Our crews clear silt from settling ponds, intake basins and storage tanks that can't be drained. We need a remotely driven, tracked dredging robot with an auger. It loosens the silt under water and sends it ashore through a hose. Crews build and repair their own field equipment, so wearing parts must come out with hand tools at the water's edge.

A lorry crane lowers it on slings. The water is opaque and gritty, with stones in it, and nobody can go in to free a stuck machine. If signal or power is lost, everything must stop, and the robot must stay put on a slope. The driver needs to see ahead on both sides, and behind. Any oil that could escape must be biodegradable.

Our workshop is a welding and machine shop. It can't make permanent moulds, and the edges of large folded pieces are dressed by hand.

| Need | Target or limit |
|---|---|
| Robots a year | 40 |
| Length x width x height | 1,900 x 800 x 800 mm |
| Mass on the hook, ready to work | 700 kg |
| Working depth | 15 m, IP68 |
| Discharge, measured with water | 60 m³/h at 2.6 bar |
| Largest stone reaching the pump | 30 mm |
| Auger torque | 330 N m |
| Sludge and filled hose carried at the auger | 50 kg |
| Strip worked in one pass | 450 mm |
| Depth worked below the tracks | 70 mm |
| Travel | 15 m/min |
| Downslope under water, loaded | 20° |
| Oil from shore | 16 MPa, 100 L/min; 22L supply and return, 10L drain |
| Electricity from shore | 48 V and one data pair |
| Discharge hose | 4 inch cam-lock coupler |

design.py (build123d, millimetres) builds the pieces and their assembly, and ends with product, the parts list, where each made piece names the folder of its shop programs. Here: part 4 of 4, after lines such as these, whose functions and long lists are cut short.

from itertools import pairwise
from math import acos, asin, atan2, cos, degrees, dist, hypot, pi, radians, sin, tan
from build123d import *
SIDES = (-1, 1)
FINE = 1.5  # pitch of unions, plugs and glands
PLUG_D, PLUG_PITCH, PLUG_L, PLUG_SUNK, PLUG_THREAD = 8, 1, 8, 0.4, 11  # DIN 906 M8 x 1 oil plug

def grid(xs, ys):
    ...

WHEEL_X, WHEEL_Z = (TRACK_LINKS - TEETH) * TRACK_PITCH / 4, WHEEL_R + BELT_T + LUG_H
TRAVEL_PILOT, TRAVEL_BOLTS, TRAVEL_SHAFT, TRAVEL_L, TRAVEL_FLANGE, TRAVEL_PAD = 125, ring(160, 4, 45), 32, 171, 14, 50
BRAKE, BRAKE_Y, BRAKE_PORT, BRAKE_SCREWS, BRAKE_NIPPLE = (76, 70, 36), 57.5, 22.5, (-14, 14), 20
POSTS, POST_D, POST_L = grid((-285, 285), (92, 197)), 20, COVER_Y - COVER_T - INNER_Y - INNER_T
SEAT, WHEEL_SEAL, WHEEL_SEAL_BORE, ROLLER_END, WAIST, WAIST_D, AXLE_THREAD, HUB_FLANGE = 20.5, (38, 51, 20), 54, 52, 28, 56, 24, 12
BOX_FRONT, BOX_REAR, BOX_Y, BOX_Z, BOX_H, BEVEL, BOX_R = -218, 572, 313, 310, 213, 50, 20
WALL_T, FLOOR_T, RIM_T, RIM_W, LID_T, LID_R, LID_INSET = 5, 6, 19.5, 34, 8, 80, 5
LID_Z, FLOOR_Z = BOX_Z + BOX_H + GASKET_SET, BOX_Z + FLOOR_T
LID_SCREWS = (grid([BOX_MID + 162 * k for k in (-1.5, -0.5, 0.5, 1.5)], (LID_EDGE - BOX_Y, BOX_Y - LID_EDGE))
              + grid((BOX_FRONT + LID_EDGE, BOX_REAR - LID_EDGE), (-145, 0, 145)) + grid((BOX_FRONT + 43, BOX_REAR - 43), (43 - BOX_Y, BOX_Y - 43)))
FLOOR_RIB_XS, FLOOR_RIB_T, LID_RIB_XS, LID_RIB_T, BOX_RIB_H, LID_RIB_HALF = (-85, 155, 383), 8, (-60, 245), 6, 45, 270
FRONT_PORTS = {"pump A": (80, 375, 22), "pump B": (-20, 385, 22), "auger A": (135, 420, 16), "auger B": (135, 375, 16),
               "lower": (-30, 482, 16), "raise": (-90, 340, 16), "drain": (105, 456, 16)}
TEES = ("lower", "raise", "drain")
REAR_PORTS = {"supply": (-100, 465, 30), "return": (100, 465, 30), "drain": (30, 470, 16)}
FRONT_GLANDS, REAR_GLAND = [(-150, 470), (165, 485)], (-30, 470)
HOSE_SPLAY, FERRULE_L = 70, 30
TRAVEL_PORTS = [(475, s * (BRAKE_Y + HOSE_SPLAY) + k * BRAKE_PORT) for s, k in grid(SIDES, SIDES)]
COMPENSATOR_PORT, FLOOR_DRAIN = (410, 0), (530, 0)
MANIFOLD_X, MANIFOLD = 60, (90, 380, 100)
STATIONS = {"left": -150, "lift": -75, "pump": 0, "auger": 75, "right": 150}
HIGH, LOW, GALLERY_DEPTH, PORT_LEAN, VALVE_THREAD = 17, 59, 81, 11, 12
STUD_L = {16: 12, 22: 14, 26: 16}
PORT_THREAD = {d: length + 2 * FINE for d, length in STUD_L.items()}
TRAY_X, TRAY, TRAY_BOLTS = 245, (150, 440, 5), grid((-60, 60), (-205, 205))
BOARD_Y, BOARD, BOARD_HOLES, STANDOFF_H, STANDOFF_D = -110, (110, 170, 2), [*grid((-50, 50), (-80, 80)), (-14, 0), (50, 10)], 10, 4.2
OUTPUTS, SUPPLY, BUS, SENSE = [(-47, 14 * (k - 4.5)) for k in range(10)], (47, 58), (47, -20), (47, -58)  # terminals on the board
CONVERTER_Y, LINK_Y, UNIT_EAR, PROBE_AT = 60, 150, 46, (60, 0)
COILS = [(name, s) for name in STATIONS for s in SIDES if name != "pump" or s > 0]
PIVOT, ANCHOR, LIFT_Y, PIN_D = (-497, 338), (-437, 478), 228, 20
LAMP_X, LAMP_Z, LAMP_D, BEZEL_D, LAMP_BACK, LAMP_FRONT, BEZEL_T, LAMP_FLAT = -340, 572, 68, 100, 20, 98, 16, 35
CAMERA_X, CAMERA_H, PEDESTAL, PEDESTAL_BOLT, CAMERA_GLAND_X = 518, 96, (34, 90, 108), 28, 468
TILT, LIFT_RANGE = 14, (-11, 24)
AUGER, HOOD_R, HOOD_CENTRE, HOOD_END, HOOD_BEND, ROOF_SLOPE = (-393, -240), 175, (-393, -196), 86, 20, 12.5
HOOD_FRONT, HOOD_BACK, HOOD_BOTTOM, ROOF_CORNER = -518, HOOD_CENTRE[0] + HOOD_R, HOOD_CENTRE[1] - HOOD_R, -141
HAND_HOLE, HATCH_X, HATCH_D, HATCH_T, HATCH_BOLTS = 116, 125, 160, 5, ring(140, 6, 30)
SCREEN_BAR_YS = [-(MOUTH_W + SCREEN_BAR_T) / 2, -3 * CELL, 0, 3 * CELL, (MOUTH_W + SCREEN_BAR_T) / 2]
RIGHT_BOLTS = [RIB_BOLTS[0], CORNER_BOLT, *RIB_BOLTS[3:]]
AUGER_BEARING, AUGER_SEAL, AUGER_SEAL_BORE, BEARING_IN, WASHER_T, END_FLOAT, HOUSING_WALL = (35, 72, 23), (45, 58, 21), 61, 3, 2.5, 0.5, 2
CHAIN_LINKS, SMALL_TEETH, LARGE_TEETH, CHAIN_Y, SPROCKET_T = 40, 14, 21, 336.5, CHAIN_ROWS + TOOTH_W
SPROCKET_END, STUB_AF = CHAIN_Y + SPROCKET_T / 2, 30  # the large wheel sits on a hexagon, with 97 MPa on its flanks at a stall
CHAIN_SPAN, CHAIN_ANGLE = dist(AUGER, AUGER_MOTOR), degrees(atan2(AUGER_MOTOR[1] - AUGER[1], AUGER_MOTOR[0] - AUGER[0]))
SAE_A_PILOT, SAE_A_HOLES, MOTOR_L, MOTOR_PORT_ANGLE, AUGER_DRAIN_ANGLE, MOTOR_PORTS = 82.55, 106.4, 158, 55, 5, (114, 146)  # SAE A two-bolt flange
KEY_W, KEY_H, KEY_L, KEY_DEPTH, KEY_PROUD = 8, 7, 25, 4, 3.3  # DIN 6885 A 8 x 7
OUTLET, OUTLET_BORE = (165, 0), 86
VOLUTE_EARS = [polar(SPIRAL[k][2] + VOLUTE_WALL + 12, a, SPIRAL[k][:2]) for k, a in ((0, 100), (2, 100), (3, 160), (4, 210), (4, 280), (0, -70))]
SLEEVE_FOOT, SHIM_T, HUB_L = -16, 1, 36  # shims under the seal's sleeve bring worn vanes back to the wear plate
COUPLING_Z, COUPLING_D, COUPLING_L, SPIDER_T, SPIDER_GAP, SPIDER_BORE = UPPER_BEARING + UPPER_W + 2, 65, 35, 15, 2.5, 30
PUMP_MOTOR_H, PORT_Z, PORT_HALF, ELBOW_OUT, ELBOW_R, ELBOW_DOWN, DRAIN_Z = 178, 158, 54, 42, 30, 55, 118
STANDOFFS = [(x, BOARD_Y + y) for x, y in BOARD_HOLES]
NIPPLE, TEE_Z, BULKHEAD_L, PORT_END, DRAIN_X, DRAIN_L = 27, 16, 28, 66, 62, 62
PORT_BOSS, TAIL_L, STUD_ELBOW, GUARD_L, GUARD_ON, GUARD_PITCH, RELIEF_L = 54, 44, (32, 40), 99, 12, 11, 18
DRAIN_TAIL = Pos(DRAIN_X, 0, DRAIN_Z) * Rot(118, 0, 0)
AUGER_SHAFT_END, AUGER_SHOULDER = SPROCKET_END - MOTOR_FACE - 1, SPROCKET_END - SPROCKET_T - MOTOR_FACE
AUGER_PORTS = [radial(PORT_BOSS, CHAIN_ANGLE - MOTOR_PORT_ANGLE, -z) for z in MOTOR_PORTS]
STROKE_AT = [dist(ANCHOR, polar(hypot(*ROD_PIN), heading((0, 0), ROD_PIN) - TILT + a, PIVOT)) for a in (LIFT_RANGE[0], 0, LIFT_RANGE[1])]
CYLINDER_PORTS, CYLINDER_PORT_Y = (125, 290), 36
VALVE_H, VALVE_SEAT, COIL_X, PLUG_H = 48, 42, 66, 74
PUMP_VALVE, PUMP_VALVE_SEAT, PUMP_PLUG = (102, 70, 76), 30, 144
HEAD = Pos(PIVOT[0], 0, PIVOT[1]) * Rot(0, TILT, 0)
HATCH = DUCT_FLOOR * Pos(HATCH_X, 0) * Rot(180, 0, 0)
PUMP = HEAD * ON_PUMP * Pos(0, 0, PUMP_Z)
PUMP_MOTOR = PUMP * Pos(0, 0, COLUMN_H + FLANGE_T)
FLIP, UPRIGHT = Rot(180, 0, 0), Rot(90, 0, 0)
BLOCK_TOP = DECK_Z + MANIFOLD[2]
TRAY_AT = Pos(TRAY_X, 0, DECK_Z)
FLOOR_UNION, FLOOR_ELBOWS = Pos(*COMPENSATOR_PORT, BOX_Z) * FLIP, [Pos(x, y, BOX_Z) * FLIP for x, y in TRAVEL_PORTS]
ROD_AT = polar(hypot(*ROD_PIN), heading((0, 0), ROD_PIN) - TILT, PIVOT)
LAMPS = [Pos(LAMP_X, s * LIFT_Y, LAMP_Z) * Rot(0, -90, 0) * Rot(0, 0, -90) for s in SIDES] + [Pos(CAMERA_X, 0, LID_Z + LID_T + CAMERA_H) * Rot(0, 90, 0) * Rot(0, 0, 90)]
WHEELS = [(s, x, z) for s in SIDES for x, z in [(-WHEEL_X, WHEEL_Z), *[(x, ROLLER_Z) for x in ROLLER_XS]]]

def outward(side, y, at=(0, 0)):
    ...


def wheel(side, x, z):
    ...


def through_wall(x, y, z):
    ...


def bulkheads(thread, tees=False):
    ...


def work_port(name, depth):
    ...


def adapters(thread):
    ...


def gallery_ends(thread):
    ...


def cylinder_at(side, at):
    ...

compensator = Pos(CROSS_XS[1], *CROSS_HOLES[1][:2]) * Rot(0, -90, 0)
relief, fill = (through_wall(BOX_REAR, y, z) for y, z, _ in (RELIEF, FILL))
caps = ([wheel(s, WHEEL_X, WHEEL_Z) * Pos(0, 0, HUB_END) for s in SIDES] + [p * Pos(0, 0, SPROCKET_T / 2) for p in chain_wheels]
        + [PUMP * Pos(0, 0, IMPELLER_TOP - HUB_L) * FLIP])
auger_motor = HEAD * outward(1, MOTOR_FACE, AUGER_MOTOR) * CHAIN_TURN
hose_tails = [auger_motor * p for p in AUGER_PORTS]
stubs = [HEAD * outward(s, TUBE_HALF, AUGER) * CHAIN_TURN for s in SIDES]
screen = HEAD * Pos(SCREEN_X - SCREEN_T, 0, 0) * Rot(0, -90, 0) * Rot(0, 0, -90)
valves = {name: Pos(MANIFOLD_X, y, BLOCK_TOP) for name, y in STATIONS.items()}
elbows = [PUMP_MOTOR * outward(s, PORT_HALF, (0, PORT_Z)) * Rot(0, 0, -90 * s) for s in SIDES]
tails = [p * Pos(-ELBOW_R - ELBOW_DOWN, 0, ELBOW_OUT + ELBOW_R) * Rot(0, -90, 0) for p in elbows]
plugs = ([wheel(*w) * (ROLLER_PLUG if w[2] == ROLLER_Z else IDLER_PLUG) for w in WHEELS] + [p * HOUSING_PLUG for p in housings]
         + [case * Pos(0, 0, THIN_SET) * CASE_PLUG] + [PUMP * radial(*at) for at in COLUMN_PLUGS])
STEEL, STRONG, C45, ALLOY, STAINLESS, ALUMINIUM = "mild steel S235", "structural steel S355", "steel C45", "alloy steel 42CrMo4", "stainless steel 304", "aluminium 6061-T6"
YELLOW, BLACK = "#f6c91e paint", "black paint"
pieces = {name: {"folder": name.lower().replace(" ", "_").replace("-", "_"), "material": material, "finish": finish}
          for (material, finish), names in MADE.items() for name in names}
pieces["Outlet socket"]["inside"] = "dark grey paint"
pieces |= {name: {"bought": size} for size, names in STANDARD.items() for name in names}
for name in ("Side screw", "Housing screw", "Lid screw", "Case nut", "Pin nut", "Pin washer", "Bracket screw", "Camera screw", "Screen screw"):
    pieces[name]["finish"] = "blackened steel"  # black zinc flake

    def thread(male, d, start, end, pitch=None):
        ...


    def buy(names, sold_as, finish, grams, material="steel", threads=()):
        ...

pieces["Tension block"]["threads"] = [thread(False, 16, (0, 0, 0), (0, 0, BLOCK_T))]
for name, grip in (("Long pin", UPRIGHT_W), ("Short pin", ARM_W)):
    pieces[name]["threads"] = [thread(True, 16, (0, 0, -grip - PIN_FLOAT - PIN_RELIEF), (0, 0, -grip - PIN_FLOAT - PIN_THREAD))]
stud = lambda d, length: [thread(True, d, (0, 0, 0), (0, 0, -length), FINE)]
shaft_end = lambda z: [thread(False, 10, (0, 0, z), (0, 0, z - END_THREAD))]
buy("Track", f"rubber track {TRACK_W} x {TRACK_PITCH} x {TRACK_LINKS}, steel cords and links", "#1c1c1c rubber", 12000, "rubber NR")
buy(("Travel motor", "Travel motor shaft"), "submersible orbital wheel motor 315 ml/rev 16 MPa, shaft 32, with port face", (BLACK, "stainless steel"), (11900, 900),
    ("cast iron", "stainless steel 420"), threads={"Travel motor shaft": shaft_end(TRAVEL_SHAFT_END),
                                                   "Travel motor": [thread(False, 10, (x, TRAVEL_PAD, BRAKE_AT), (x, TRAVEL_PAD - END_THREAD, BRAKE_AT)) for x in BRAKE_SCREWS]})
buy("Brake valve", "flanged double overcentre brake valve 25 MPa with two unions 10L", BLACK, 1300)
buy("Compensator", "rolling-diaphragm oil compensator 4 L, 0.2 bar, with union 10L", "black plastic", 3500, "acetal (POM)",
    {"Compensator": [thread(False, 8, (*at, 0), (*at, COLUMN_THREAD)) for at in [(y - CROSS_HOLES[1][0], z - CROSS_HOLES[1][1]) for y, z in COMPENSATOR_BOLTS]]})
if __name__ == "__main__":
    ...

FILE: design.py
    buy(("Auger motor", "Auger motor shaft"), "orbital hydraulic motor 200 ml/rev SAE A, long 6B spline, with cross-port reliefs at 11 MPa", ("#2a1a14 paint", "steel"), (7000, 400),
        threads={"Auger motor shaft": shaft_end(AUGER_SHAFT_END),
                 "Auger motor": [thread(False, 16, p.position, (p * Pos(0, 0, -PORT_THREAD[16])).position, FINE) for p in AUGER_PORTS]})
    buy(("Pump motor", "Pump motor shaft"), "hydraulic piston motor 25 ml/rev 16 MPa with overrun check valve", ("#c9c9cc paint", "steel"), (7500, 400),
        threads={"Pump motor": [thread(False, 22, (0, s * PORT_HALF, PORT_Z), (0, s * (PORT_HALF - PORT_THREAD[22]), PORT_Z), FINE) for s in SIDES]})
    buy(("Cylinder barrel", "Cylinder rod"), "hydraulic cylinder 40/25 x 80, 16 MPa, with pilot-operated check valves", (BLACK, "chrome"), (3000, 1100))
    buy(("Camera lamp", "Camera lamp lens"), "underwater camera with LED lamp 24 V 9 W, IP68 to 30 m", ("stainless steel", "#4a3c28 plastic"), (1100, 60), "stainless steel 316",
        {"Camera lamp": [thread(False, 6, (s * LAMP_FLAT, 0, 0), (s * (LAMP_FLAT - 12), 0, 0)) for s in SIDES]})
    buy(("Shaft bearing inner", "Shaft bearing outer"), "ball bearing 6306-2RS 30 x 72 x 19", "steel", (110, 240))
    buy(("Thrust bearing inner", "Thrust bearing outer"), "double-row angular contact ball bearing 3306-2RS 30 x 72 x 30.2", "steel", (180, 350))
    buy(("Auger bearing inner", "Auger bearing outer"), "spherical roller bearing 22207 35 x 72 x 23", "steel", (190, 260))
    buy("Bearing washer", f"support washer DIN 988 56 x 72 x {WASHER_T}", "steel", 31)
    buy("Impeller shim", f"shim ring DIN 988 25 x 35 x {SHIM_T}", "stainless steel", 4, STAINLESS)
    buy("Wheel spacer", f"inner ring IR 20 x 25 x {WHEEL_SEAL[2]}", "steel", 28)
    buy("Coupling", "hub of a jaw coupling, size 28, bore 25 with keyway", "aluminium", 300, "aluminium",
        {"Coupling": [thread(False, 8, (-COUPLING_D / 2, 0, COUPLING_L / 2), (-12.5, 0, COUPLING_L / 2))]})
    buy("Coupling spider", "spider of a jaw coupling, size 28, 98 Shore A, 160 N m", "#b02a20 plastic", 25, "TPU")
    buy(("Mechanical seal", "Mechanical seal sleeve"), "double mechanical seal cartridge 30 mm, SiC faces, FKM, oil filled", "stainless steel", (330, 140), "stainless steel 316")
    for name, size, grams in (("Wheel seal", WHEEL_SEAL, 40), ("Auger seal", AUGER_SEAL, 55)):
        buy(name, "ring of a metal face seal {} x {} x {}, chilled iron with NBR, 3 bar".format(*size), "steel", grams, "cast iron")
    for name in ("Oil plug", "Bleed plug"):
        buy(name, f"taper plug DIN 906 M{PLUG_D} x {PLUG_PITCH}", "blackened steel", 2.4, STAINLESS, {name: [thread(True, PLUG_D, (0, 0, 0), (0, 0, -PLUG_L), PLUG_PITCH)]})
    buy("Hose guard", f"spiral hose guard 23 x 27, {GUARD_L} long", "black plastic", 12, "PP")
    buy("Slide sleeve", "compression limiter 8.4 x 11 x 12", "stainless steel", 4, STAINLESS)
    buy("Umbilical socket", "wet-mate bulkhead connector socket, 6 pins, 48 V 10 A supply and data, M16 x 1.5", "stainless steel", 65, "stainless steel 316",
        {"Umbilical socket": stud(16, 8)})
    buy("Pump key", f"parallel key DIN 6885 A 8 x 7 x {KEY_L}", "steel", 10)
    buy("Lock washer", "wedge-lock washer DIN 25201 M10", "stainless steel", 2.4, "stainless steel 316")
    buy("Bonded seal", "bonded sealing washer M8, stainless with NBR lip", "stainless steel", 0.7, "stainless steel 316")
    buy("Chain", f"roller chain 12B-2, {CHAIN_LINKS} links", "blackened steel", 1800)
    buy("Large chain wheel", f"duplex plate wheel 12B-2, {LARGE_TEETH} teeth, hardened, hexagon bore {STUB_AF}", "blackened steel", 2300)
    buy("Small chain wheel", f"duplex plate wheel 12B-2, {SMALL_TEETH} teeth, hardened, bore 1 inch 6B spline", "blackened steel", 950)
    for name, flow in (("Valve", 8), ("Lift valve", 4), ("Auger valve", 20)):
        buy(name, f"pressure-compensated proportional valve NG6 4/3, {flow} L/min, 31.5 MPa, coils 24 V 0.8 A", "#3c4650 paint", 2000)
    buy("Pump valve", "pressure-compensated proportional valve NG10 4/2, 60 L/min, 31.5 MPa, coil 24 V 1.5 A", "#3c4650 paint", 4800)
    buy("Converter", "DC/DC converter 48 V to 24 V 240 W with input fuse", "aluminium", 300, "aluminium")
    buy("Video link", "three-channel video and data link 24 V 5 W", "black plastic", 150, "ABS")
    buy("Leak probe", "water-in-oil leak sensor 5 V", "black plastic", 12, "ABS")
    buy("Large lock nut", "bulkhead lock nut M22 x 1.5", "stainless steel", 24, STAINLESS, {"Large lock nut": [thread(False, 22, (0, 0, 0), (0, 0, 8), FINE)]})
    buy("Main lock nut", "bulkhead lock nut M30 x 2", "stainless steel", 45, STAINLESS, {"Main lock nut": [thread(False, 30, (0, 0, 0), (0, 0, 8), 2)]})
    for name, sold_as, grams, length in (("Main bulkhead", "bulkhead union 22L", 290, BULKHEAD_L), ("Relief valve", "bulkhead relief valve 0.35 bar, 100 L/min,", 250, RELIEF_L)):
        buy(name, f"{sold_as} M30 x 2 with bonded seal", "stainless steel", grams, "stainless steel 316", {name: [thread(True, 30, (0, 0, 0), (0, 0, -length), 2)]})
    # The seals that come with fittings, glands, socket, valves and the seal cartridge aren't drawn
    for name, sold_as, grams, d, length in (
            ("Small bulkhead", "bulkhead union 10L", 80, 16, BULKHEAD_L), ("Bulkhead tee", "bulkhead tee 10L", 130, 16, BULKHEAD_L),
            ("Bulkhead elbow", "bulkhead elbow 10L", 100, 16, BULKHEAD_L),
            ("Large bulkhead", "bulkhead union 15L", 150, 22, BULKHEAD_L), ("Small adapter", "stud union 10L", 55, 16, STUD_L[16]),
            ("Large adapter", "stud union 15L", 105, 22, STUD_L[22]), ("Gallery plug", "port plug", 22, 16, STUD_L[16]),
            ("Gallery elbow", "adjustable stud elbow 22L", 320, 26, STUD_L[26]), ("Drain plug", "drain plug", 22, 16, STUD_L[16]),
            ("Fill coupling", "self-sealing bulkhead quick coupling nipple ISO 7241-B 3/8, with dust cap,", 110, 16, BULKHEAD_L),
            ("Hose tail", "straight hose tail 10L", 70, 16, STUD_L[16]), ("Hose elbow", "swept hose elbow 15L", 260, 22, STUD_L[22])):
        buy(name, f"{sold_as} M{d} x 1.5 with bonded seal", "stainless steel", grams, "stainless steel 316", {name: stud(d, length)})

    def some(name, *numbers):
        return [f"{name}-{k}" for k in numbers]

    def many(name, last, first=1):
        return some(name, *range(first, last + 1))

    def share(name, k, count):
        """The k-th lot of count copies, from 0."""
        return many(name, (k + 1) * count, k * count + 1)

    def shaft_end_parts(k):
        return [f"{name}-{k}" for name in ("End cap", "Lock washer", "End screw")]

    HANDS = ("left", "right")
    WHEEL_NAMES = [f"{hand} {name}" for hand in HANDS for name in ("idler", "front roller", "middle roller", "rear roller")]
    WHEEL_HUBS = ["Idler hub-1", *many("Roller", 3), "Idler hub-2", *many("Roller", 6, 4)]
    bodies = {
        "frame": ["Inner plate-1"],
        "head": ["Hood-1", "Pump deck-1", "Duct floor-1", "Duct wall-1", "Hatch-1", "Hatch gasket-1", "Screen-1", "Left side plate-1", "Right side plate-1",
                 "Auger motor-1", "Chain-1", "Case gasket-1", "Chain case-1", "Housing ring-1", "Flange ring-1",
                 "Volute-1", "Column-1", "Mechanical seal-1", "Bearing spacer-1", "Motor flange-1", "Pump motor-1", "Outlet socket-1", "Outlet flange-1",
                 "Short pin-1", "Short pin-2", "Motor spacer-1", "Pilot ring-1", "Wear plate-1", "Volute gasket-1", "Outlet gasket-1", "Thrust bearing outer-1", "Shaft bearing outer-1",
                 *some("Pin washer", 5, 6), *some("Pin nut", 5, 6), *many("Oil plug", len(plugs), len(WHEELS) + 1),
                 *[copy for name, count in {"Arm cheek": 4, "Arm core": 2, "Bush": 4, "Hood rib": 2, "Hatch screw": 6, "Screen screw": 4, "Side screw": 7, "Sunk side screw": 6,
                                            "Bearing housing": 2, "Housing screw": 4, "Sunk housing screw": 4, "Bearing washer": 2, "Auger bearing outer": 2, "Auger seal": 2,
                                            "Auger motor screw": 2, "Auger motor washer": 4, "Spacer screw": 4, "Hose tail": 2, "Case screw": 6, "Short case screw": 2, "Case nut": 6,
                                            "Volute screw": len(VOLUTE_EARS), "Column screw": 6, "Flange screw": 4, "Pump motor screw": 4, "Hose elbow": 2, "Hose guard": 2,
                                            "Outlet screw": 6, "Seal screw": 3, "Screen bar": len(SCREEN_BAR_YS), "O-ring": 3}.items() for copy in many(name, count)]],
        "auger": ["Auger tube-1", "Idle stub-1", "Drive stub-1", *many("Right-hand flight", 2), *many("Left-hand flight", 2), *many("Auger bearing inner", 2),
                  *many("Auger sleeve", 2), *some("Auger seal", 3, 4), "Large chain wheel-1", *shaft_end_parts(3)],
        "auger motor shaft": ["Auger motor shaft-1", "Small chain wheel-1", *shaft_end_parts(4)],
        "impeller": ["Pump shaft-1", "Impeller-1", "Impeller shim-1", *many("Coupling", 2), "Coupling spider-1", "Pump motor shaft-1", "Mechanical seal sleeve-1", *many("Pump key", 2),
                     "Thrust bearing inner-1", "Shaft bearing inner-1", *shaft_end_parts(5), *many("Set screw", 2)],
    }
    place = lambda location: [round(v, 3) for v in location.position]
    way = lambda location, sign=1: [round(sign * v, 5) for v in location.z_axis.direction]
    ACROSS = [0, -1, 0]
    hinge = lambda name, on, moves, at, axis=ACROSS, **more: {"name": name, "type": "hinge", "on": on, "moves": moves, "at": place(at), "axis": axis, **more}
    # The lift's range is 25 degrees above level to 10 below, between the ends of the cylinders' stroke.
    joints = [hinge("lift", "frame", "head", HEAD, range=list(LIFT_RANGE)), hinge("auger", "head", "auger", stubs[1]),
              hinge("auger motor", "head", "auger motor shaft", auger_motor), hinge("impeller", "head", "impeller", PUMP, way(PUMP))]
    couples = [{"follows": "auger motor", "drive": "auger", "between": ["Small chain wheel-1", "Large chain wheel-1"], "belt": "Chain-1"}]
    loops = []
    for k, (hand, s) in enumerate(zip(HANDS, SIDES), 1):
        bodies[f"{hand} sprocket"] = [f"Travel motor shaft-{k}", f"Sprocket hub-{k}", f"Sprocket-{k}", *shaft_end_parts(k), *share("Wheel screw", k - 1, 4)]
        bodies |= {f"{hand} barrel": [f"Cylinder barrel-{k}"], f"{hand} rod": [f"Cylinder rod-{k}"]}
        joints += [hinge(f"{hand} track", "frame", f"{hand} sprocket", wheel(s, WHEEL_X, WHEEL_Z)),
                   hinge(f"{hand} cylinder swing", "frame", f"{hand} barrel", cylinder_at(s, ANCHOR), range=[-10, 21]),
                   {"name": f"{hand} cylinder", "type": "slide", "on": f"{hand} barrel", "moves": f"{hand} rod", "at": place(cylinder_at(s, ROD_AT)),
                    "axis": list(cylinder_at(s, ANCHOR).x_axis.direction), "range": [round(STROKE_AT[end] - STROKE_AT[1], 2) for end in (0, 2)]}]
        loops += [{"between": [f"{hand} rod", "head"], "at": place(cylinder_at(s, ROD_AT)), "axis": ACROSS}]
    for k, (name, hub, at) in enumerate(zip(WHEEL_NAMES, WHEEL_HUBS, WHEELS)):
        side = k // 4 + 1
        bodies[name] = [hub, f"Oil plug-{k + 1}", *share("Wheel bearing outer", k, 2), *share("Wheel seal", k, 2)]
        bodies[name] += [f"Idler disc-{side}", *share("Wheel screw", side + 1, 4)] * (k % 4 == 0)
        joints += [hinge(name, "frame", name, wheel(*at))]
        couples += [{"follows": name, "drive": f"{HANDS[side - 1]} track", "between": [hub if k % 4 else f"Idler disc-{side}", f"Sprocket-{side}"], "belt": f"Track-{side}"}]

    welds = [("Left wall-1", "Right wall-1"), ("Hood-1", "Pump deck-1"), ("Hood-1", "Duct floor-1"),
             ("Auger tube-1", "Idle stub-1"), ("Auger tube-1", "Drive stub-1"), many("Right-hand flight", 2), many("Left-hand flight", 2)]
    welds += grid(["Left wall-1", "Right wall-1"], ["Floor-1", "Rim-1"]) + grid(["Floor-1"], many("Floor nut", 4) + many("Boss", 8))
    welds += grid(many("Floor rib", 3), ["Floor-1", "Left wall-1", "Right wall-1"]) + grid(many("Lid rib", 2), ["Lid-1"]) + grid(many("Screen bar", len(SCREEN_BAR_YS)), ["Hood-1"])
    welds += grid(many("Inner plate", 2), many("Cross member", 2)) + grid(["Hood-1"], many("Hood rib", 2) + many("Arm cheek", 4) + many("Arm core", 2))
    welds += grid(["Duct wall-1"], ["Hood-1", "Pump deck-1", "Duct floor-1"]) + grid(["Auger tube-1"], many("Right-hand flight", 2) + many("Left-hand flight", 2))
    for k, wall in ((1, "Left wall-1"), (2, "Right wall-1")):
        welds += grid([f"Inner plate-{k}", f"Outer plate-{k}"], [f"Top plate-{k}", f"Tension block-{k}"]) + grid([f"Track cover-{k}"], share("Cover post", k - 1, len(POSTS)))
        welds += grid(share("Upright", k - 1, 2), [wall, f"Lamp shelf-{k}"]) + grid([f"Arm core-{k}"], share("Arm cheek", k - 1, 2)) + [(f"Tail lug-{k}", wall)]
    pressed = [(f"Bush-{k}", f"Arm cheek-{k}") for k in range(1, 5)] + grid(many("Standoff", len(STANDOFFS)), ["Tray-1"])
    for k, hub in enumerate(WHEEL_HUBS):
        pressed += grid(share("Wheel bearing outer", k, 2) + share("Wheel seal", k, 2), [hub])
    ENDS = 2 * len(WHEELS)
    pressed += [(f"Wheel seal-{ENDS + k}", f"Seal sleeve-{k}") for k in range(1, ENDS + 1)]
    glued = [(f"Seal sleeve-{k + 1}", f"Axle-{k // 2 + 1}") for k in range(ENDS)]
    for k, stub in enumerate(("Idle stub-1", "Drive stub-1"), 1):
        pressed += [(f"Auger bearing inner-{k}", stub), *grid([f"Auger bearing outer-{k}", f"Auger seal-{k}"], [f"Bearing housing-{k}"]), (f"Auger seal-{k + 2}", f"Auger sleeve-{k}"),
                    (f"Hose guard-{k}", f"Hose elbow-{k}")]
        glued += [(f"Auger sleeve-{k}", stub)]
    pressed += [pair for kind in ("Thrust", "Shaft") for pair in ((f"{kind} bearing inner-1", "Pump shaft-1"), (f"{kind} bearing outer-1", "Column-1"))]
    joins = [[*pair, "weld"] for pair in welds] + [[*pair, "press"] for pair in pressed]  # MAG fillet and butt welds
    joins += [[*pair, "glue"] for pair in glued]  # retaining compound, which seals the seat too
    # Every screw without a lock nut or wedge-lock washer is set with a thread locker that seals, which the joins leave out

    def put(names, come=None, travel=60):
        return {"put": [names] if isinstance(names, str) else names} | ({"from": list(come), "travel": travel} if come else {})

    def led(names, *moves):
        return put(names) | {"path": [[length * v for v in come] for come, length in moves]}

    def built(name, steps, come, travel):
        return [{"group": name, "steps": steps}, put("@" + name, come, travel)]

    ABOVE, BELOW, FRONT, REAR, LEFT, RIGHT = (0, 0, 1), (0, 0, -1), (-1, 0, 0), (1, 0, 0), (0, -1, 0), (0, 1, 0)
    PUMP_UP, PUMP_DOWN, AHEAD, KEY_SIDE = way(PUMP), way(PUMP, -1), way(screen), list(PUMP.x_axis.direction)
    BOTH = ((1, LEFT, RIGHT), (2, RIGHT, LEFT))  # number of the side, outward, inward
    bearing = lambda kind, k: [f"{kind} bearing inner-{k}", f"{kind} bearing outer-{k}"]

    order = [put("Inner plate-1"), put(many("Cross member", 2), RIGHT), put("Inner plate-2", RIGHT),
             led("Compensator-1", (FRONT, 35), (BELOW, 200)), put(many("Compensator screw", 4), REAR, 30)]
    for k, out, _ in BOTH:
        order += [put([f"Tension block-{k}", f"Top plate-{k}"], out), put(f"Outer plate-{k}", out)]
    for k, out, into in BOTH:
        order += [put(f"Slide-{k}", ABOVE), put(share("Slide sleeve", k - 1, 3), ABOVE), put(share("Slide screw", k - 1, 3), ABOVE), put(f"Tension nut-{k}", REAR, 30), put(f"Tension screw-{k}", REAR, 100),
                  put(f"Fork-{k}", FRONT, 260)]
        for w in range(4 * k - 4, 4 * k):
            a, b, idler = 2 * w + 1, 2 * w + 2, w % 4 == 0
            steps = [put(WHEEL_HUBS[w]), *([put(f"Idler disc-{k}", out, 80), put(share("Wheel screw", k + 1, 4), out)] if idler else []), put(f"Axle-{w + 1}", out, 130)]
            for end, come in ((a, out), (b, into)):
                steps += [put(bearing("Wheel", end), come), put(f"Wheel spacer-{end}", come), put(f"Wheel seal-{end}", come),
                          *built(f"sleeve {end}", [put(f"Seal sleeve-{end}"), put(f"Wheel seal-{ENDS + end}", [-v for v in come], 20)], come, 40)]
            order += built(WHEEL_NAMES[w], steps + [put(f"Oil plug-{w + 1}", way(plugs[w]), 100)], *((FRONT, 220) if idler else (BELOW, 100)))
            order += [put(name, come, 40) for end, come in ((a, out), (b, into)) for name in (f"End cap-{len(caps) + end}", f"Axle screw-{end}")]
        order += [put([f"Travel motor-{k}", f"Travel motor shaft-{k}"], out, 200), put(share("Travel motor screw", k - 1, 4), out),
                  put(f"Brake valve-{k}", ABOVE), put(share("Brake valve screw", k - 1, 2), ABOVE), put(f"Sprocket hub-{k}", out, 80),
                  put(f"Sprocket-{k}", out), put(share("Wheel screw", k - 1, 4), out), *[put(name, out) for name in shaft_end_parts(k)],
                  {"put": [f"Track-{k}"], "in_place": "wound"}]
    unions = [("Fill coupling", "Small lock nut", 1, [fill]), ("Small bulkhead", "Small lock nut", 2, bulkheads(16)), ("Large bulkhead", "Large lock nut", 1, bulkheads(22)),
              ("Main bulkhead", "Main lock nut", 1, bulkheads(30)), ("Relief valve", "Main lock nut", len(bulkheads(30)) + 1, [relief]),
              ("Bulkhead tee", "Small lock nut", len(bulkheads(16)) + 2, bulkheads(16, True)),
              ("Bulkhead elbow", "Small lock nut", len(bulkheads(16)) + len(TEES) + 2, FLOOR_ELBOWS)]
    clear_of_rim = lambda p: [(way(p, -1), 70), *[(FRONT, 70)] * (way(p)[2] < -0.5), (ABOVE, 240)]
    order += built("box", [put("Floor-1"), put(many("Floor nut", 4) + many("Boss", 8) + many("Floor rib", 3), ABOVE),
                           put("Left wall-1", LEFT, 330), put("Right wall-1", RIGHT, 330), put("Rim-1", ABOVE),
                           put(many("Upright", 4), FRONT), put(many("Lamp shelf", 2), ABOVE), put(many("Tail lug", 2), REAR),
                           *[step for name, nuts, first, places in unions for k, p in enumerate(places)
                             for step in (put(f"{name}-{k + 1}", way(p), 40), led(f"{nuts}-{k + first}", *clear_of_rim(p)))],
                           put(many("Wall gland", 2), FRONT, 30), put("Umbilical socket-1", REAR, 30), put("Drain plug-1", BELOW, 30)], ABOVE, 120)
    order += [put(many("Box screw", 4), BELOW, 40)]
    order += built("valve bank", [put("Manifold-1"), *[put(f"{name}-{k}", way(p), 30) for name, places in (("Small adapter", adapters(16)), ("Gallery plug", gallery_ends(16)),
                                                       ("Large adapter", adapters(22)), ("Gallery elbow", gallery_ends(26))) for k, p in enumerate(places, 1)]], ABOVE, 220)
    order += [put(many("Manifold screw", 4), ABOVE, 130)]
    order += built("electronics", [put("Tray-1"), put(many("Standoff", len(STANDOFFS)), BELOW, 20), put("Driver board-1", ABOVE),
                                   put(many("Board screw", len(STANDOFFS)), ABOVE),
                                   put(["Converter-1", "Video link-1", "Leak probe-1"], ABOVE), put(many("Unit screw", 5), ABOVE)], ABOVE, 230)

    # The tubes are made up while the block is bare; the valves go on last
    order += [put(many("Tray screw", 4), ABOVE), put([*many("Valve", 2), "Lift valve-1", "Auger valve-1", "Pump valve-1"], ABOVE, 100),
              put(many("Valve screw", 16) + many("Pump valve screw", 4), ABOVE, 90)]

    auger = [put("Auger tube-1"), put("Idle stub-1", LEFT), put("Drive stub-1", RIGHT),
             *[put(name, LEFT, 320) for name in many("Right-hand flight", 2)], *[put(name, RIGHT, 360) for name in many("Left-hand flight", 2)]]
    for k, out, into in BOTH:
        auger += [put(f"Auger sleeve-{k}", out, 120), put(f"Auger seal-{k + 2}", out, 120),
                  *built(f"{HANDS[k - 1]} housing", [put(f"Bearing housing-{k}"), put(f"Auger seal-{k}", into)], out, 110), put(bearing("Auger", k), out, 90),
                  put(f"Bearing washer-{k}", out), put(("Housing ring-1", "Flange ring-1")[k - 1], out), put(f"Oil plug-{len(WHEELS) + k}", way(plugs[len(WHEELS) + k - 1]), 20)]
    head = [put("Hood-1"), put(many("Screen bar", len(SCREEN_BAR_YS)), AHEAD, 280), put("Hood rib-1", LEFT), put("Hood rib-2", RIGHT),
            put("Duct floor-1", way(screen, -1)), put("Duct wall-1", way(screen, -1), 340), put("Pump deck-1", PUMP_UP)]
    for k, out, into in BOTH:
        head += built(f"{HANDS[k - 1]} arm", [put(f"Arm core-{k}"), put(f"Arm cheek-{2 * k - 1}", into), put(f"Arm cheek-{2 * k}", out)], way(HEAD * Rot(0, ROOF_SLOPE, 0)), 120)
    for k, out, into in BOTH:
        head += [put(f"Bush-{2 * k - 1}", into, 30), put(f"Bush-{2 * k}", out, 30)]
    head += [put(names, way(HATCH), 30) for names in ("Hatch gasket-1", "Hatch-1", many("Hatch screw", len(HATCH_BOLTS)))]
    head += [put("Screen-1", AHEAD, 280), put(many("Screen screw", 4), AHEAD), put("Left side plate-1", LEFT), put(many("Side screw", 7), LEFT),
             *built("auger", auger, AHEAD, 260), put(many("Housing screw", 4), LEFT),
             *built("drive side", [put("Right side plate-1"),
                                   *built("auger drive", [put(["Auger motor-1", "Auger motor shaft-1"]), put("Pilot ring-1", RIGHT), put("Motor spacer-1", RIGHT, 70),
                                                          *[led(f"Auger motor screw-{k}", (LEFT, 35), (way(auger_motor * Rot(90 * s, 0, 0)), 60)) for k, s in zip((1, 2), SIDES)],
                                                          put("O-ring-3", RIGHT, 70)], LEFT, 70),
                                   *[put(some(name, 1, 3), RIGHT) for name in ("Auger motor washer", "Spacer screw")]], RIGHT, 200),
             put(many("Sunk side screw", len(RIGHT_BOLTS)) + many("Sunk housing screw", 4), RIGHT), *[put(f"Hose tail-{k}", way(p), 20) for k, p in enumerate(hose_tails, 1)],
             put(["Large chain wheel-1", "Small chain wheel-1"], RIGHT), *[put(list(pair), RIGHT) for pair in zip(shaft_end_parts(3), shaft_end_parts(4))],
             # Two of the spacer's screws hold the motor loosely until the chain is set; then all four are drawn up
             {"put": ["Chain-1"], "in_place": "wound"}, *[put(some(name, 2, 4), RIGHT) for name in ("Auger motor washer", "Spacer screw")],
             put("Case gasket-1", RIGHT), put("Chain case-1", RIGHT), put(many("Case screw", 6) + many("Short case screw", 2), RIGHT, 70),
             led("Case nut-1", (LEFT, 25), (REAR, 200)), led("Case nut-2", (LEFT, 25), (PUMP_UP, 200)), put(many("Case nut", 6, 3), LEFT, 15), put("Oil plug-11", way(plugs[10]), 20)]
    order += built("head", head, FRONT, 150)
    for k, out, into in BOTH:
        order += [put(f"Long pin-{2 * k - 1}", out, 110), put(f"Pin washer-{2 * k - 1}", into, 35), put(f"Pin nut-{2 * k - 1}", into, 35)]
        order += [put(f"Long pin-{4 + k}", out, 110), put(f"Pin washer-{6 + k}", into, 35), put(f"Pin nut-{6 + k}", into, 35)]  # the prop's, parked
    rotor = [put("Pump shaft-1"), put(bearing("Thrust", 1), PUMP_DOWN, 120), put(bearing("Shaft", 1), PUMP_UP, 70), put("Pump key-2", KEY_SIDE, 15),
             put("Coupling-1", PUMP_UP), put("Set screw-1", [-v for v in KEY_SIDE], 20), put("Coupling spider-1", PUMP_UP, 30)]
    pump_drive = [put(["Pump motor-1", "Pump motor shaft-1"]), put("Coupling-2", PUMP_DOWN), put("Set screw-2", [-v for v in KEY_SIDE], 20)]
    order += [put("Wear plate-1", PUMP_UP), put("Volute gasket-1", PUMP_UP)]
    order += built("pump", [put("Column-1"), *built("pump rotor", rotor, PUMP_UP, 240), put(["Mechanical seal-1", "Mechanical seal sleeve-1"], PUMP_DOWN, 90),
                            put(many("Seal screw", 3), PUMP_DOWN, 25), put("Impeller shim-1", PUMP_DOWN), put("Pump key-1", KEY_SIDE, 15),
                            put("Volute-1", PUMP_DOWN, 110), put(many("Column screw", 6), PUMP_UP, 35), put("Impeller-1", PUMP_DOWN, 90),
                            *[put(name, PUMP_DOWN) for name in shaft_end_parts(5)], put("Bearing spacer-1", PUMP_UP, 70),
                            *built("motor flange", [put("Motor flange-1"), put("O-ring-1", PUMP_DOWN, 20), put("O-ring-2", PUMP_UP, 20)], PUMP_UP, 60),
                            put(many("Flange screw", 4), PUMP_UP), *built("pump drive", pump_drive, PUMP_UP, 70), put(many("Pump motor screw", 4), PUMP_UP, 200),
                            *[put(f"Oil plug-{k}", way(plugs[k - 1]), 30) for k in (12, 13, 14)]], PUMP_UP, 200)
    order += [put(many("Volute screw", len(VOLUTE_EARS)), PUMP_UP), put("Outlet gasket-1", PUMP_UP), put("Outlet socket-1", PUMP_UP),
              put("Outlet flange-1", PUMP_UP, 100), put(many("Outlet screw", 6), PUMP_UP), *[put(f"Hose elbow-{k}", way(p), 30) for k, p in enumerate(elbows, 1)],
              *[put(f"Hose guard-{k}", way(p), 20) for k, p in enumerate(tails, 1)]]
    for k, out, into in BOTH:
        order += [put([f"Cylinder barrel-{k}", f"Cylinder rod-{k}"], ABOVE, 80), put(f"Long pin-{2 * k}", out, 110), put(f"Pin washer-{2 * k}", into, 35),
                  put(f"Pin nut-{2 * k}", into, 35), put(f"Short pin-{k}", LEFT, 75), *[led(f"{name}-{4 + k}", (RIGHT, 28), (ABOVE, 100)) for name in ("Pin washer", "Pin nut")]]
    order += [put(many("Lamp bracket", 4), ABOVE), put(many("Bracket screw", 8), ABOVE)]
    order += [step for k in (1, 2) for step in (put([f"Camera lamp-{k}", f"Camera lamp lens-{k}"], ABOVE),
                                                *[put(f"Lamp screw-{2 * k - 1 + j}", way(LAMPS[k - 1] * Rot(0, 90 * s, 0)), 25) for j, s in enumerate(SIDES)])]
    order += [put("Lid gasket-1", ABOVE), *built("lid", [put("Lid-1"), put(many("Lid rib", 2), BELOW), put(["Pedestal-1", "Lid gland-1"], ABOVE),
                                                       put(many("Bonded seal", 2), BELOW), put(many("Pedestal screw", 2), BELOW)], ABOVE, 80),
              put(many("Lid screw", len(LID_SCREWS)), ABOVE), put("Bleed plug-1", ABOVE, 20), put(["Camera lamp-3", "Camera lamp lens-3"], ABOVE),
              *[put(f"Camera screw-{j}", way(LAMPS[2] * Rot(0, 90 * s, 0)), 30) for j, s in enumerate(SIDES, 1)]]
    for k, out, into in BOTH:
        order += [*built(f"{HANDS[k - 1]} cover", [put(f"Track cover-{k}"), put(share("Cover post", k - 1, len(POSTS)), into)], out, 170),
                  put(share("Cover screw", k - 1, len(POSTS)), into, 35)]

    # Oil, from the shore station: supply 16 MPa and 100 L/min and return by 22L, and a drain, to the three unions in the rear wall.
    #   In the box and to the compensator it runs in bent steel tubes; to the travel motors and the head in compact hoses, which bend to R 70 (15L) and R 45 (10L).
    #   Each of the five valves holds its flow at any load, so a pump that draws air neither races nor starves the others; together they take 97 L/min.
    #   Pump motor: NG10 valve, 60 L/min, 15L, and a drain. Valve with compensator, block and lines lose 1.9 MPa, and the 14.1 left give 52 N m.
    #   Auger motor 18 L/min, 10L, and a drain; travel motors 8 L/min each; both cylinders 3 L/min, through two tees.
    #   A leak in the box lifts the relief valve; the box is let down at its drain plug before the lid comes off.
    # 48 V, 5 A: from the umbilical's socket to the converter. Its data pair goes to the video link.
    # 24 V, 10 A: converter to the driver board (fuse 10 A); from there eight coils of 0.8 A, four of them at a time at most, the pump's coil of 1.5 A,
    #   and the lamp rail of 1.4 A (fuse 2 A), which feeds the video link and through it the three camera lamps.
    # 5 V, 0.1 A: the board's regulator, for its controller, the RS-485 line to the link and the leak probe.
    # The tether's stocking is shackled to the lower eyes of both tail lugs, so unions and socket carry no pull.
    # The stop button is ashore: it cuts oil and 48 V, every spool centres, and the check and brake valves hold head and tracks.
    def line(d, *points, finish="black rubber"):
        return {"d": d, "finish": finish, "through": [[body, [round(v, 1) for v in at], [round(v, 3) for v in Vector(to).normalized()]] for body, at, to in points]}

    def end(body, at, z, sign=1):
        """The mouth of a fitting, z along its axis; sign is -1 where the hose runs into it."""
        return body, place(at * Pos(0, 0, z)), way(at, sign)

    via = lambda at, to, body="frame": (body, at, to)

    def bend(corner, come, go, r):
        """Start, middle and end of a tube's square bend."""
        corner, come, go = Vector(corner), Vector(come), Vector(go)
        return [via(corner - come * r, come), via(corner + (go - come) * r * (1 - cos(radians(45))), come + go), via(corner + go * r, go)]

    front = {name: through_wall(BOX_FRONT, y, z) for name, (y, z, _) in FRONT_PORTS.items()}
    rear = {name: through_wall(BOX_REAR, y, z) for name, (y, z, _) in REAR_PORTS.items()}
    branch = lambda name, s: end("frame", front[name] * Pos(0, 0, TEE_Z) * Rot(-90 * s, 0, 0), NIPPLE)
    SMALL, LARGE, THIN, TUBE_BEND = 16, 22, 11, 35
    pipe = lambda d, *points: line(d, *points, finish="stainless steel")
    cables = [pipe(d, end("frame", work_port(*port), NIPPLE), *over, end("frame", front[name], -BULKHEAD_L)) for name, port, d, *over in (
        ("pump A", ("pump", HIGH), 15), ("pump B", ("pump", LOW), 15), ("lower", ("lift", HIGH), 10),
        ("raise", ("lift", LOW), 10, via((FLOOR_RIB_XS[0] - 10, -80, 370), (-1, -0.1, -0.25))), ("auger A", ("auger", HIGH), 10), ("auger B", ("auger", LOW), 10))]
    for p, name in zip(gallery_ends(26), ("supply", "return")):
        mouth, z = p * Pos(STUD_ELBOW[1], 0, STUD_ELBOW[0]) * Rot(0, 90, 0), REAR_PORTS[name][1]
        x, y, foot = mouth.position
        cables += [pipe(22, *bend((x, y, z), ABOVE, REAR, z - foot), via((TRAY_X + 30, y, z), REAR), end("frame", rear[name], -BULKHEAD_L))]
    cables += [pipe(10, end("frame", front["drain"], -BULKHEAD_L, -1), via((MANIFOLD_X - 90, 112.5, 456), REAR), via((TRAY_X - 50, 112.5, 456), REAR),
                    end("frame", rear["drain"], -BULKHEAD_L))]
    cables += [pipe(10, end("frame", compensator, -NIPPLE, -1), *bend((*COMPENSATOR_PORT, compensator.position.Z), REAR, ABOVE, TUBE_BEND), end("frame", FLOOR_UNION, NIPPLE, -1))]

    def half_turn(start, finish):
        """A hose between two mouths that look to the rear: straight in its ferrules, and half a circle between them."""
        a, b = Vector(start) + Vector(REAR) * FERRULE_L, Vector(finish) + Vector(REAR) * FERRULE_L
        return [via(start, REAR), via(a, REAR), via((a + b + Vector(REAR) * (b - a).length) / 2, b - a), via(b, FRONT), via(finish, FRONT)]

    for (x, y), elbow in zip(TRAVEL_PORTS, FLOOR_ELBOWS):
        brake_y = y - SIDES[y > 0] * HOSE_SPLAY
        hand, depth = HANDS[y > 0], HIGH if abs(brake_y) < BRAKE_Y else LOW
        level = BLOCK_TOP - depth + 24
        cables += [pipe(10, end("frame", work_port(hand, depth), NIPPLE), via((TRAY_X + 40, STATIONS[hand], level), REAR), *bend((x, y, level), REAR, BELOW, TUBE_BEND),
                        end("frame", elbow, -BULKHEAD_L)),
                   line(THIN, *half_turn((WHEEL_X + BRAKE[0] / 2 + BRAKE_NIPPLE, brake_y, WHEEL_Z + TRAVEL_PAD + BRAKE[2] / 2), place(elbow * Pos(NIPPLE, 0, TEE_Z))))]
    # The pump's hoses cross in a loop below the lift's pivot, so that their length holds over its whole range
    guarded = lambda tail: [end("head", tail, z, -1) for z in (GUARD_L - GUARD_ON, 0)]
    cables += [
        line(LARGE, end("frame", front["pump A"], NIPPLE), via((-325, 75, 355), (-1, -0.4, -0.3)), via((-430, -50, 370), (-0.3, -1, 0.6), "head"), *guarded(tails[1])),
        line(LARGE, end("frame", front["pump B"], NIPPLE), via((-315, -20, 360), (-1, 0.2, -0.8)), via((-460, 75, 330), (-1, 1, 0.6), "head"), *guarded(tails[0])),
        line(SMALL, end("frame", front["auger A"], NIPPLE), via((-440, 160, 425), (-1, -0.1, -0.2)), via((-625, 130, 490), (-1, 0.1, 0.1), "head"), end("head", hose_tails[0], TAIL_L, -1)),
        line(SMALL, end("frame", front["auger B"], NIPPLE), via((-450, 155, 385), (-1, -0.2, 0)), via((-615, 135, 445), (-1, 0.2, 0.2), "head"), end("head", hose_tails[1], TAIL_L, -1)),
        line(THIN, branch("drain", -1), via((-275, 25, 450), (-1, -0.3, -0.2)), via((-410, 100, 410), (-1, 0.7, 0.5), "head"), via((-525, 110, 545), (0.1, -1, 0.6), "head"),
             end("head", PUMP_MOTOR * DRAIN_TAIL, DRAIN_L, -1)),
        line(THIN, branch("drain", 1), via((-280, 180, 440), (-1, 0, -0.4)), via((-400, 180, 400), (-1, -0.3, -0.4)),
             via((-485, 165, 360), (-1, -0.3, -0.3), "head"), via((-650, 135, 365), (-1, 0.1, -0.2), "head"),
             end("head", auger_motor * Rot(0, 0, CHAIN_ANGLE - AUGER_DRAIN_ANGLE) * Pos(0, 0, 12 - MOTOR_L) * Rot(0, 90, 0), PORT_END, -1))]
    lift_ways = {("lower", -1): [via((-375, -135, 475), (-1, -0.4, 0)), via((-465, -165, 475), (-1, -0.3, -0.1))],
                 ("lower", 1): [via((-325, 75, 480), (-1, 0.7, -0.1)), via((-470, 155, 470), (-1, 0.6, 0))],
                 ("raise", -1): [via((-410, -170, 385), (-1, 0, 0.3)), via((-555, -175, 425), (-1, 0, 0.3))],
                 ("raise", 1): [via((-355, 50, 325), (-0.6, 1, 0.1)), via((-440, 125, 360), (-1, 0.8, 0.1)), via((-560, 170, 415), (-1, -0.1, 0.6))]}
    for hand, s in zip(HANDS, SIDES):
        for name, x in zip(("lower", "raise"), CYLINDER_PORTS):
            port = cylinder_at(s, ANCHOR) * Pos(x, 0) * Rot(0, -90, 0) * Pos(CYLINDER_PORT_Y, 0)
            cables += [line(THIN, branch(name, s), *lift_ways[name, s], end(f"{hand} barrel", port, 22, -1))]

    def on_board(at, sign=1):
        """Out of a terminal's mouth, over the board's edge and up."""
        side = 1 if at[0] > 0 else -1
        mouth = TRAY_AT * Pos(at[0] + 3 * side, BOARD_Y + at[1] + 2.5, STANDOFF_H + BOARD[2] + 3.5)
        return [end("frame", mouth * Rot(0, 90 * side, 0), 0, sign), end("frame", mouth * Pos(18 * side, 0), 24, sign)][::sign]

    on_unit = lambda x, y, height, sign=-1: end("frame", TRAY_AT * Pos(x, y, TRAY[2] + height), 0, sign)
    for (name, s), terminal in zip(COILS, OUTPUTS):
        y = STATIONS[name]
        plug = Pos(MANIFOLD_X + s * COIL_X, y, BLOCK_TOP + PLUG_H - 10) * Rot(0, 90, 0)
        over = [via((MANIFOLD_X + COIL_X + 30, y - 28, BLOCK_TOP + 65), FRONT), via((MANIFOLD_X + COIL_X - 25, y - 28, BLOCK_TOP + 65), FRONT)] if s < 0 else []
        rise = [via((TRAY_X + terminal[0] - 5, y - 28, BLOCK_TOP + 35), ABOVE)]
        if name == "pump":
            plug, rise = valves["pump"] * Pos(PUMP_PLUG, 0, PUMP_VALVE[2] / 2) * FLIP, []
        cables += [line(4, *on_board(terminal), *rise, *over, end("frame", plug, 14, -1))]
    umbilical, camera_gland = through_wall(BOX_REAR, *REAR_GLAND), Pos(CAMERA_GLAND_X, 0, LID_Z + LID_T)
    cables += [line(7, end("frame", umbilical, -8, -1), via((340, 10, 465), (-1, 0.6, 0)), on_unit(20, CONVERTER_Y, 30)),
               line(5, end("frame", umbilical, -8, -1), via((350, 110, 480), (-1, 0.6, 0)), on_unit(25, LINK_Y - 20, 24)),
               line(6, on_unit(-20, CONVERTER_Y, 30, 1), via((TRAY_X + 30, 10, 430), LEFT), *on_board(SUPPLY, -1)),
               line(4, *on_board(OUTPUTS[-1]), via((TRAY_X - 35, 60, 450), RIGHT), on_unit(-25, LINK_Y - 20, 24)),
               line(4, *on_board(BUS), via((TRAY_X + 25, 40, 445), RIGHT), on_unit(0, LINK_Y - 20, 24)),
               line(3, *on_board(SENSE), via((TRAY_X + 85, -60, 375), RIGHT), on_unit(PROBE_AT[0] + 24, PROBE_AT[1], 10))]
    lamp_tail = lambda k: end("frame", LAMPS[k] * Pos(0, -22, -LAMP_BACK) * FLIP, 8)
    for k, (s, (y, z)) in enumerate(zip(SIDES, FRONT_GLANDS)):
        inlet = through_wall(BOX_FRONT, y, z)
        cables += [line(5, lamp_tail(k), via((-282, s * 195, 548), (0, -s, -0.2)), via((-280, s * 152, 512), BELOW), end("frame", inlet, 25, -1), end("frame", inlet, -15, -1),
                        via((LID_RIB_XS[0] - 20, s * 195, 460), REAR), via((MANIFOLD_X + 130, s * 195, 460), REAR), *[via((TRAY_X + 5, 0, 465), RIGHT)] * (s < 0),
                        on_unit(-25 * (s > 0), LINK_Y + 20, 24))]
    cables += [line(5, lamp_tail(2), end("frame", camera_gland, 21, -1), end("frame", camera_gland, -12, -1), via((410, 110, 492), (-1, 1, 0)), via((320, 175, 455), (-1, 0, -1)), on_unit(25, LINK_Y + 20, 24))]

    product = {
        "name": "Tracked dredging robot with auger", "yearly": 40, "pieces": pieces, "bodies": bodies, "joins": joins, "joints": joints, "loops": loops, "couples": couples,
        "rolls": {"along": [-1, 0, 0], "wheels": [["left track", "Sprocket-1"], ["right track", "Sprocket-2"]]},
        # The brakes are hydraulic: a brake valve on each travel motor, check valves on each cylinder
        "drives": [
            *[{"joint": f"{hand} track", "by": [f"Travel motor-{k}", f"Travel motor shaft-{k}"], "rated": 430, "peak": 600, "speed": 144, "brake": True} for k, hand in enumerate(HANDS, 1)],
            # Both cylinders pull together, at 12 and 16 MPa on their shortest lever of 105; only the left one is named
            {"joint": "lift", "by": ["Cylinder barrel-1", "Cylinder rod-1"], "rated": 1900, "peak": 2500, "speed": 8, "brake": True},
            {"joint": "auger", "by": ["Auger motor-1", "Auger motor shaft-1"], "rated": 330, "peak": 420, "speed": 360},
            {"joint": "impeller", "by": ["Pump motor-1", "Pump motor shaft-1"], "rated": 50, "peak": 57, "speed": 13800}],  # 2,300 rpm, 26 m of head at 80 m3/h
        "tools": [{"on": "Hood-1", "at": place(HEAD * outward(1, 0, AUGER)), "payload_kg": 50}],
        "digs": ["Hood-1", "Left side plate-1", "Right side plate-1", "Chain case-1", *many("Right-hand flight", 2), *many("Left-hand flight", 2)],
        "cables": cables, "order": order,
        "show": [{"move": {"lift": -10}, "seconds": 1}, {"light": True, "move": {"lift": 9, "impeller": 1440, "auger": 360}, "seconds": 1.5},
                 {"move": {"roll": 450, "impeller": 5040, "auger": 1440}, "seconds": 3, "steady": True}, {"move": {"lift": 0}, "seconds": 1}],
        "spec": {"grams": 480000,
                 "size": [1690, 715, 690], "volts": 48, "ip": 68,
                 "loads": [{"joint": "auger", "newton_metres": 330}, {"in": "Manifold-1", "bar": 160}],
                 "flows": [{"of": "water", "bar": 2.6, "in": place(HEAD * Pos(HOOD_BACK + 30, 0, -230)), "out": place(PUMP * Pos(*OUTLET, 70)), "bore": 40}]},
    }
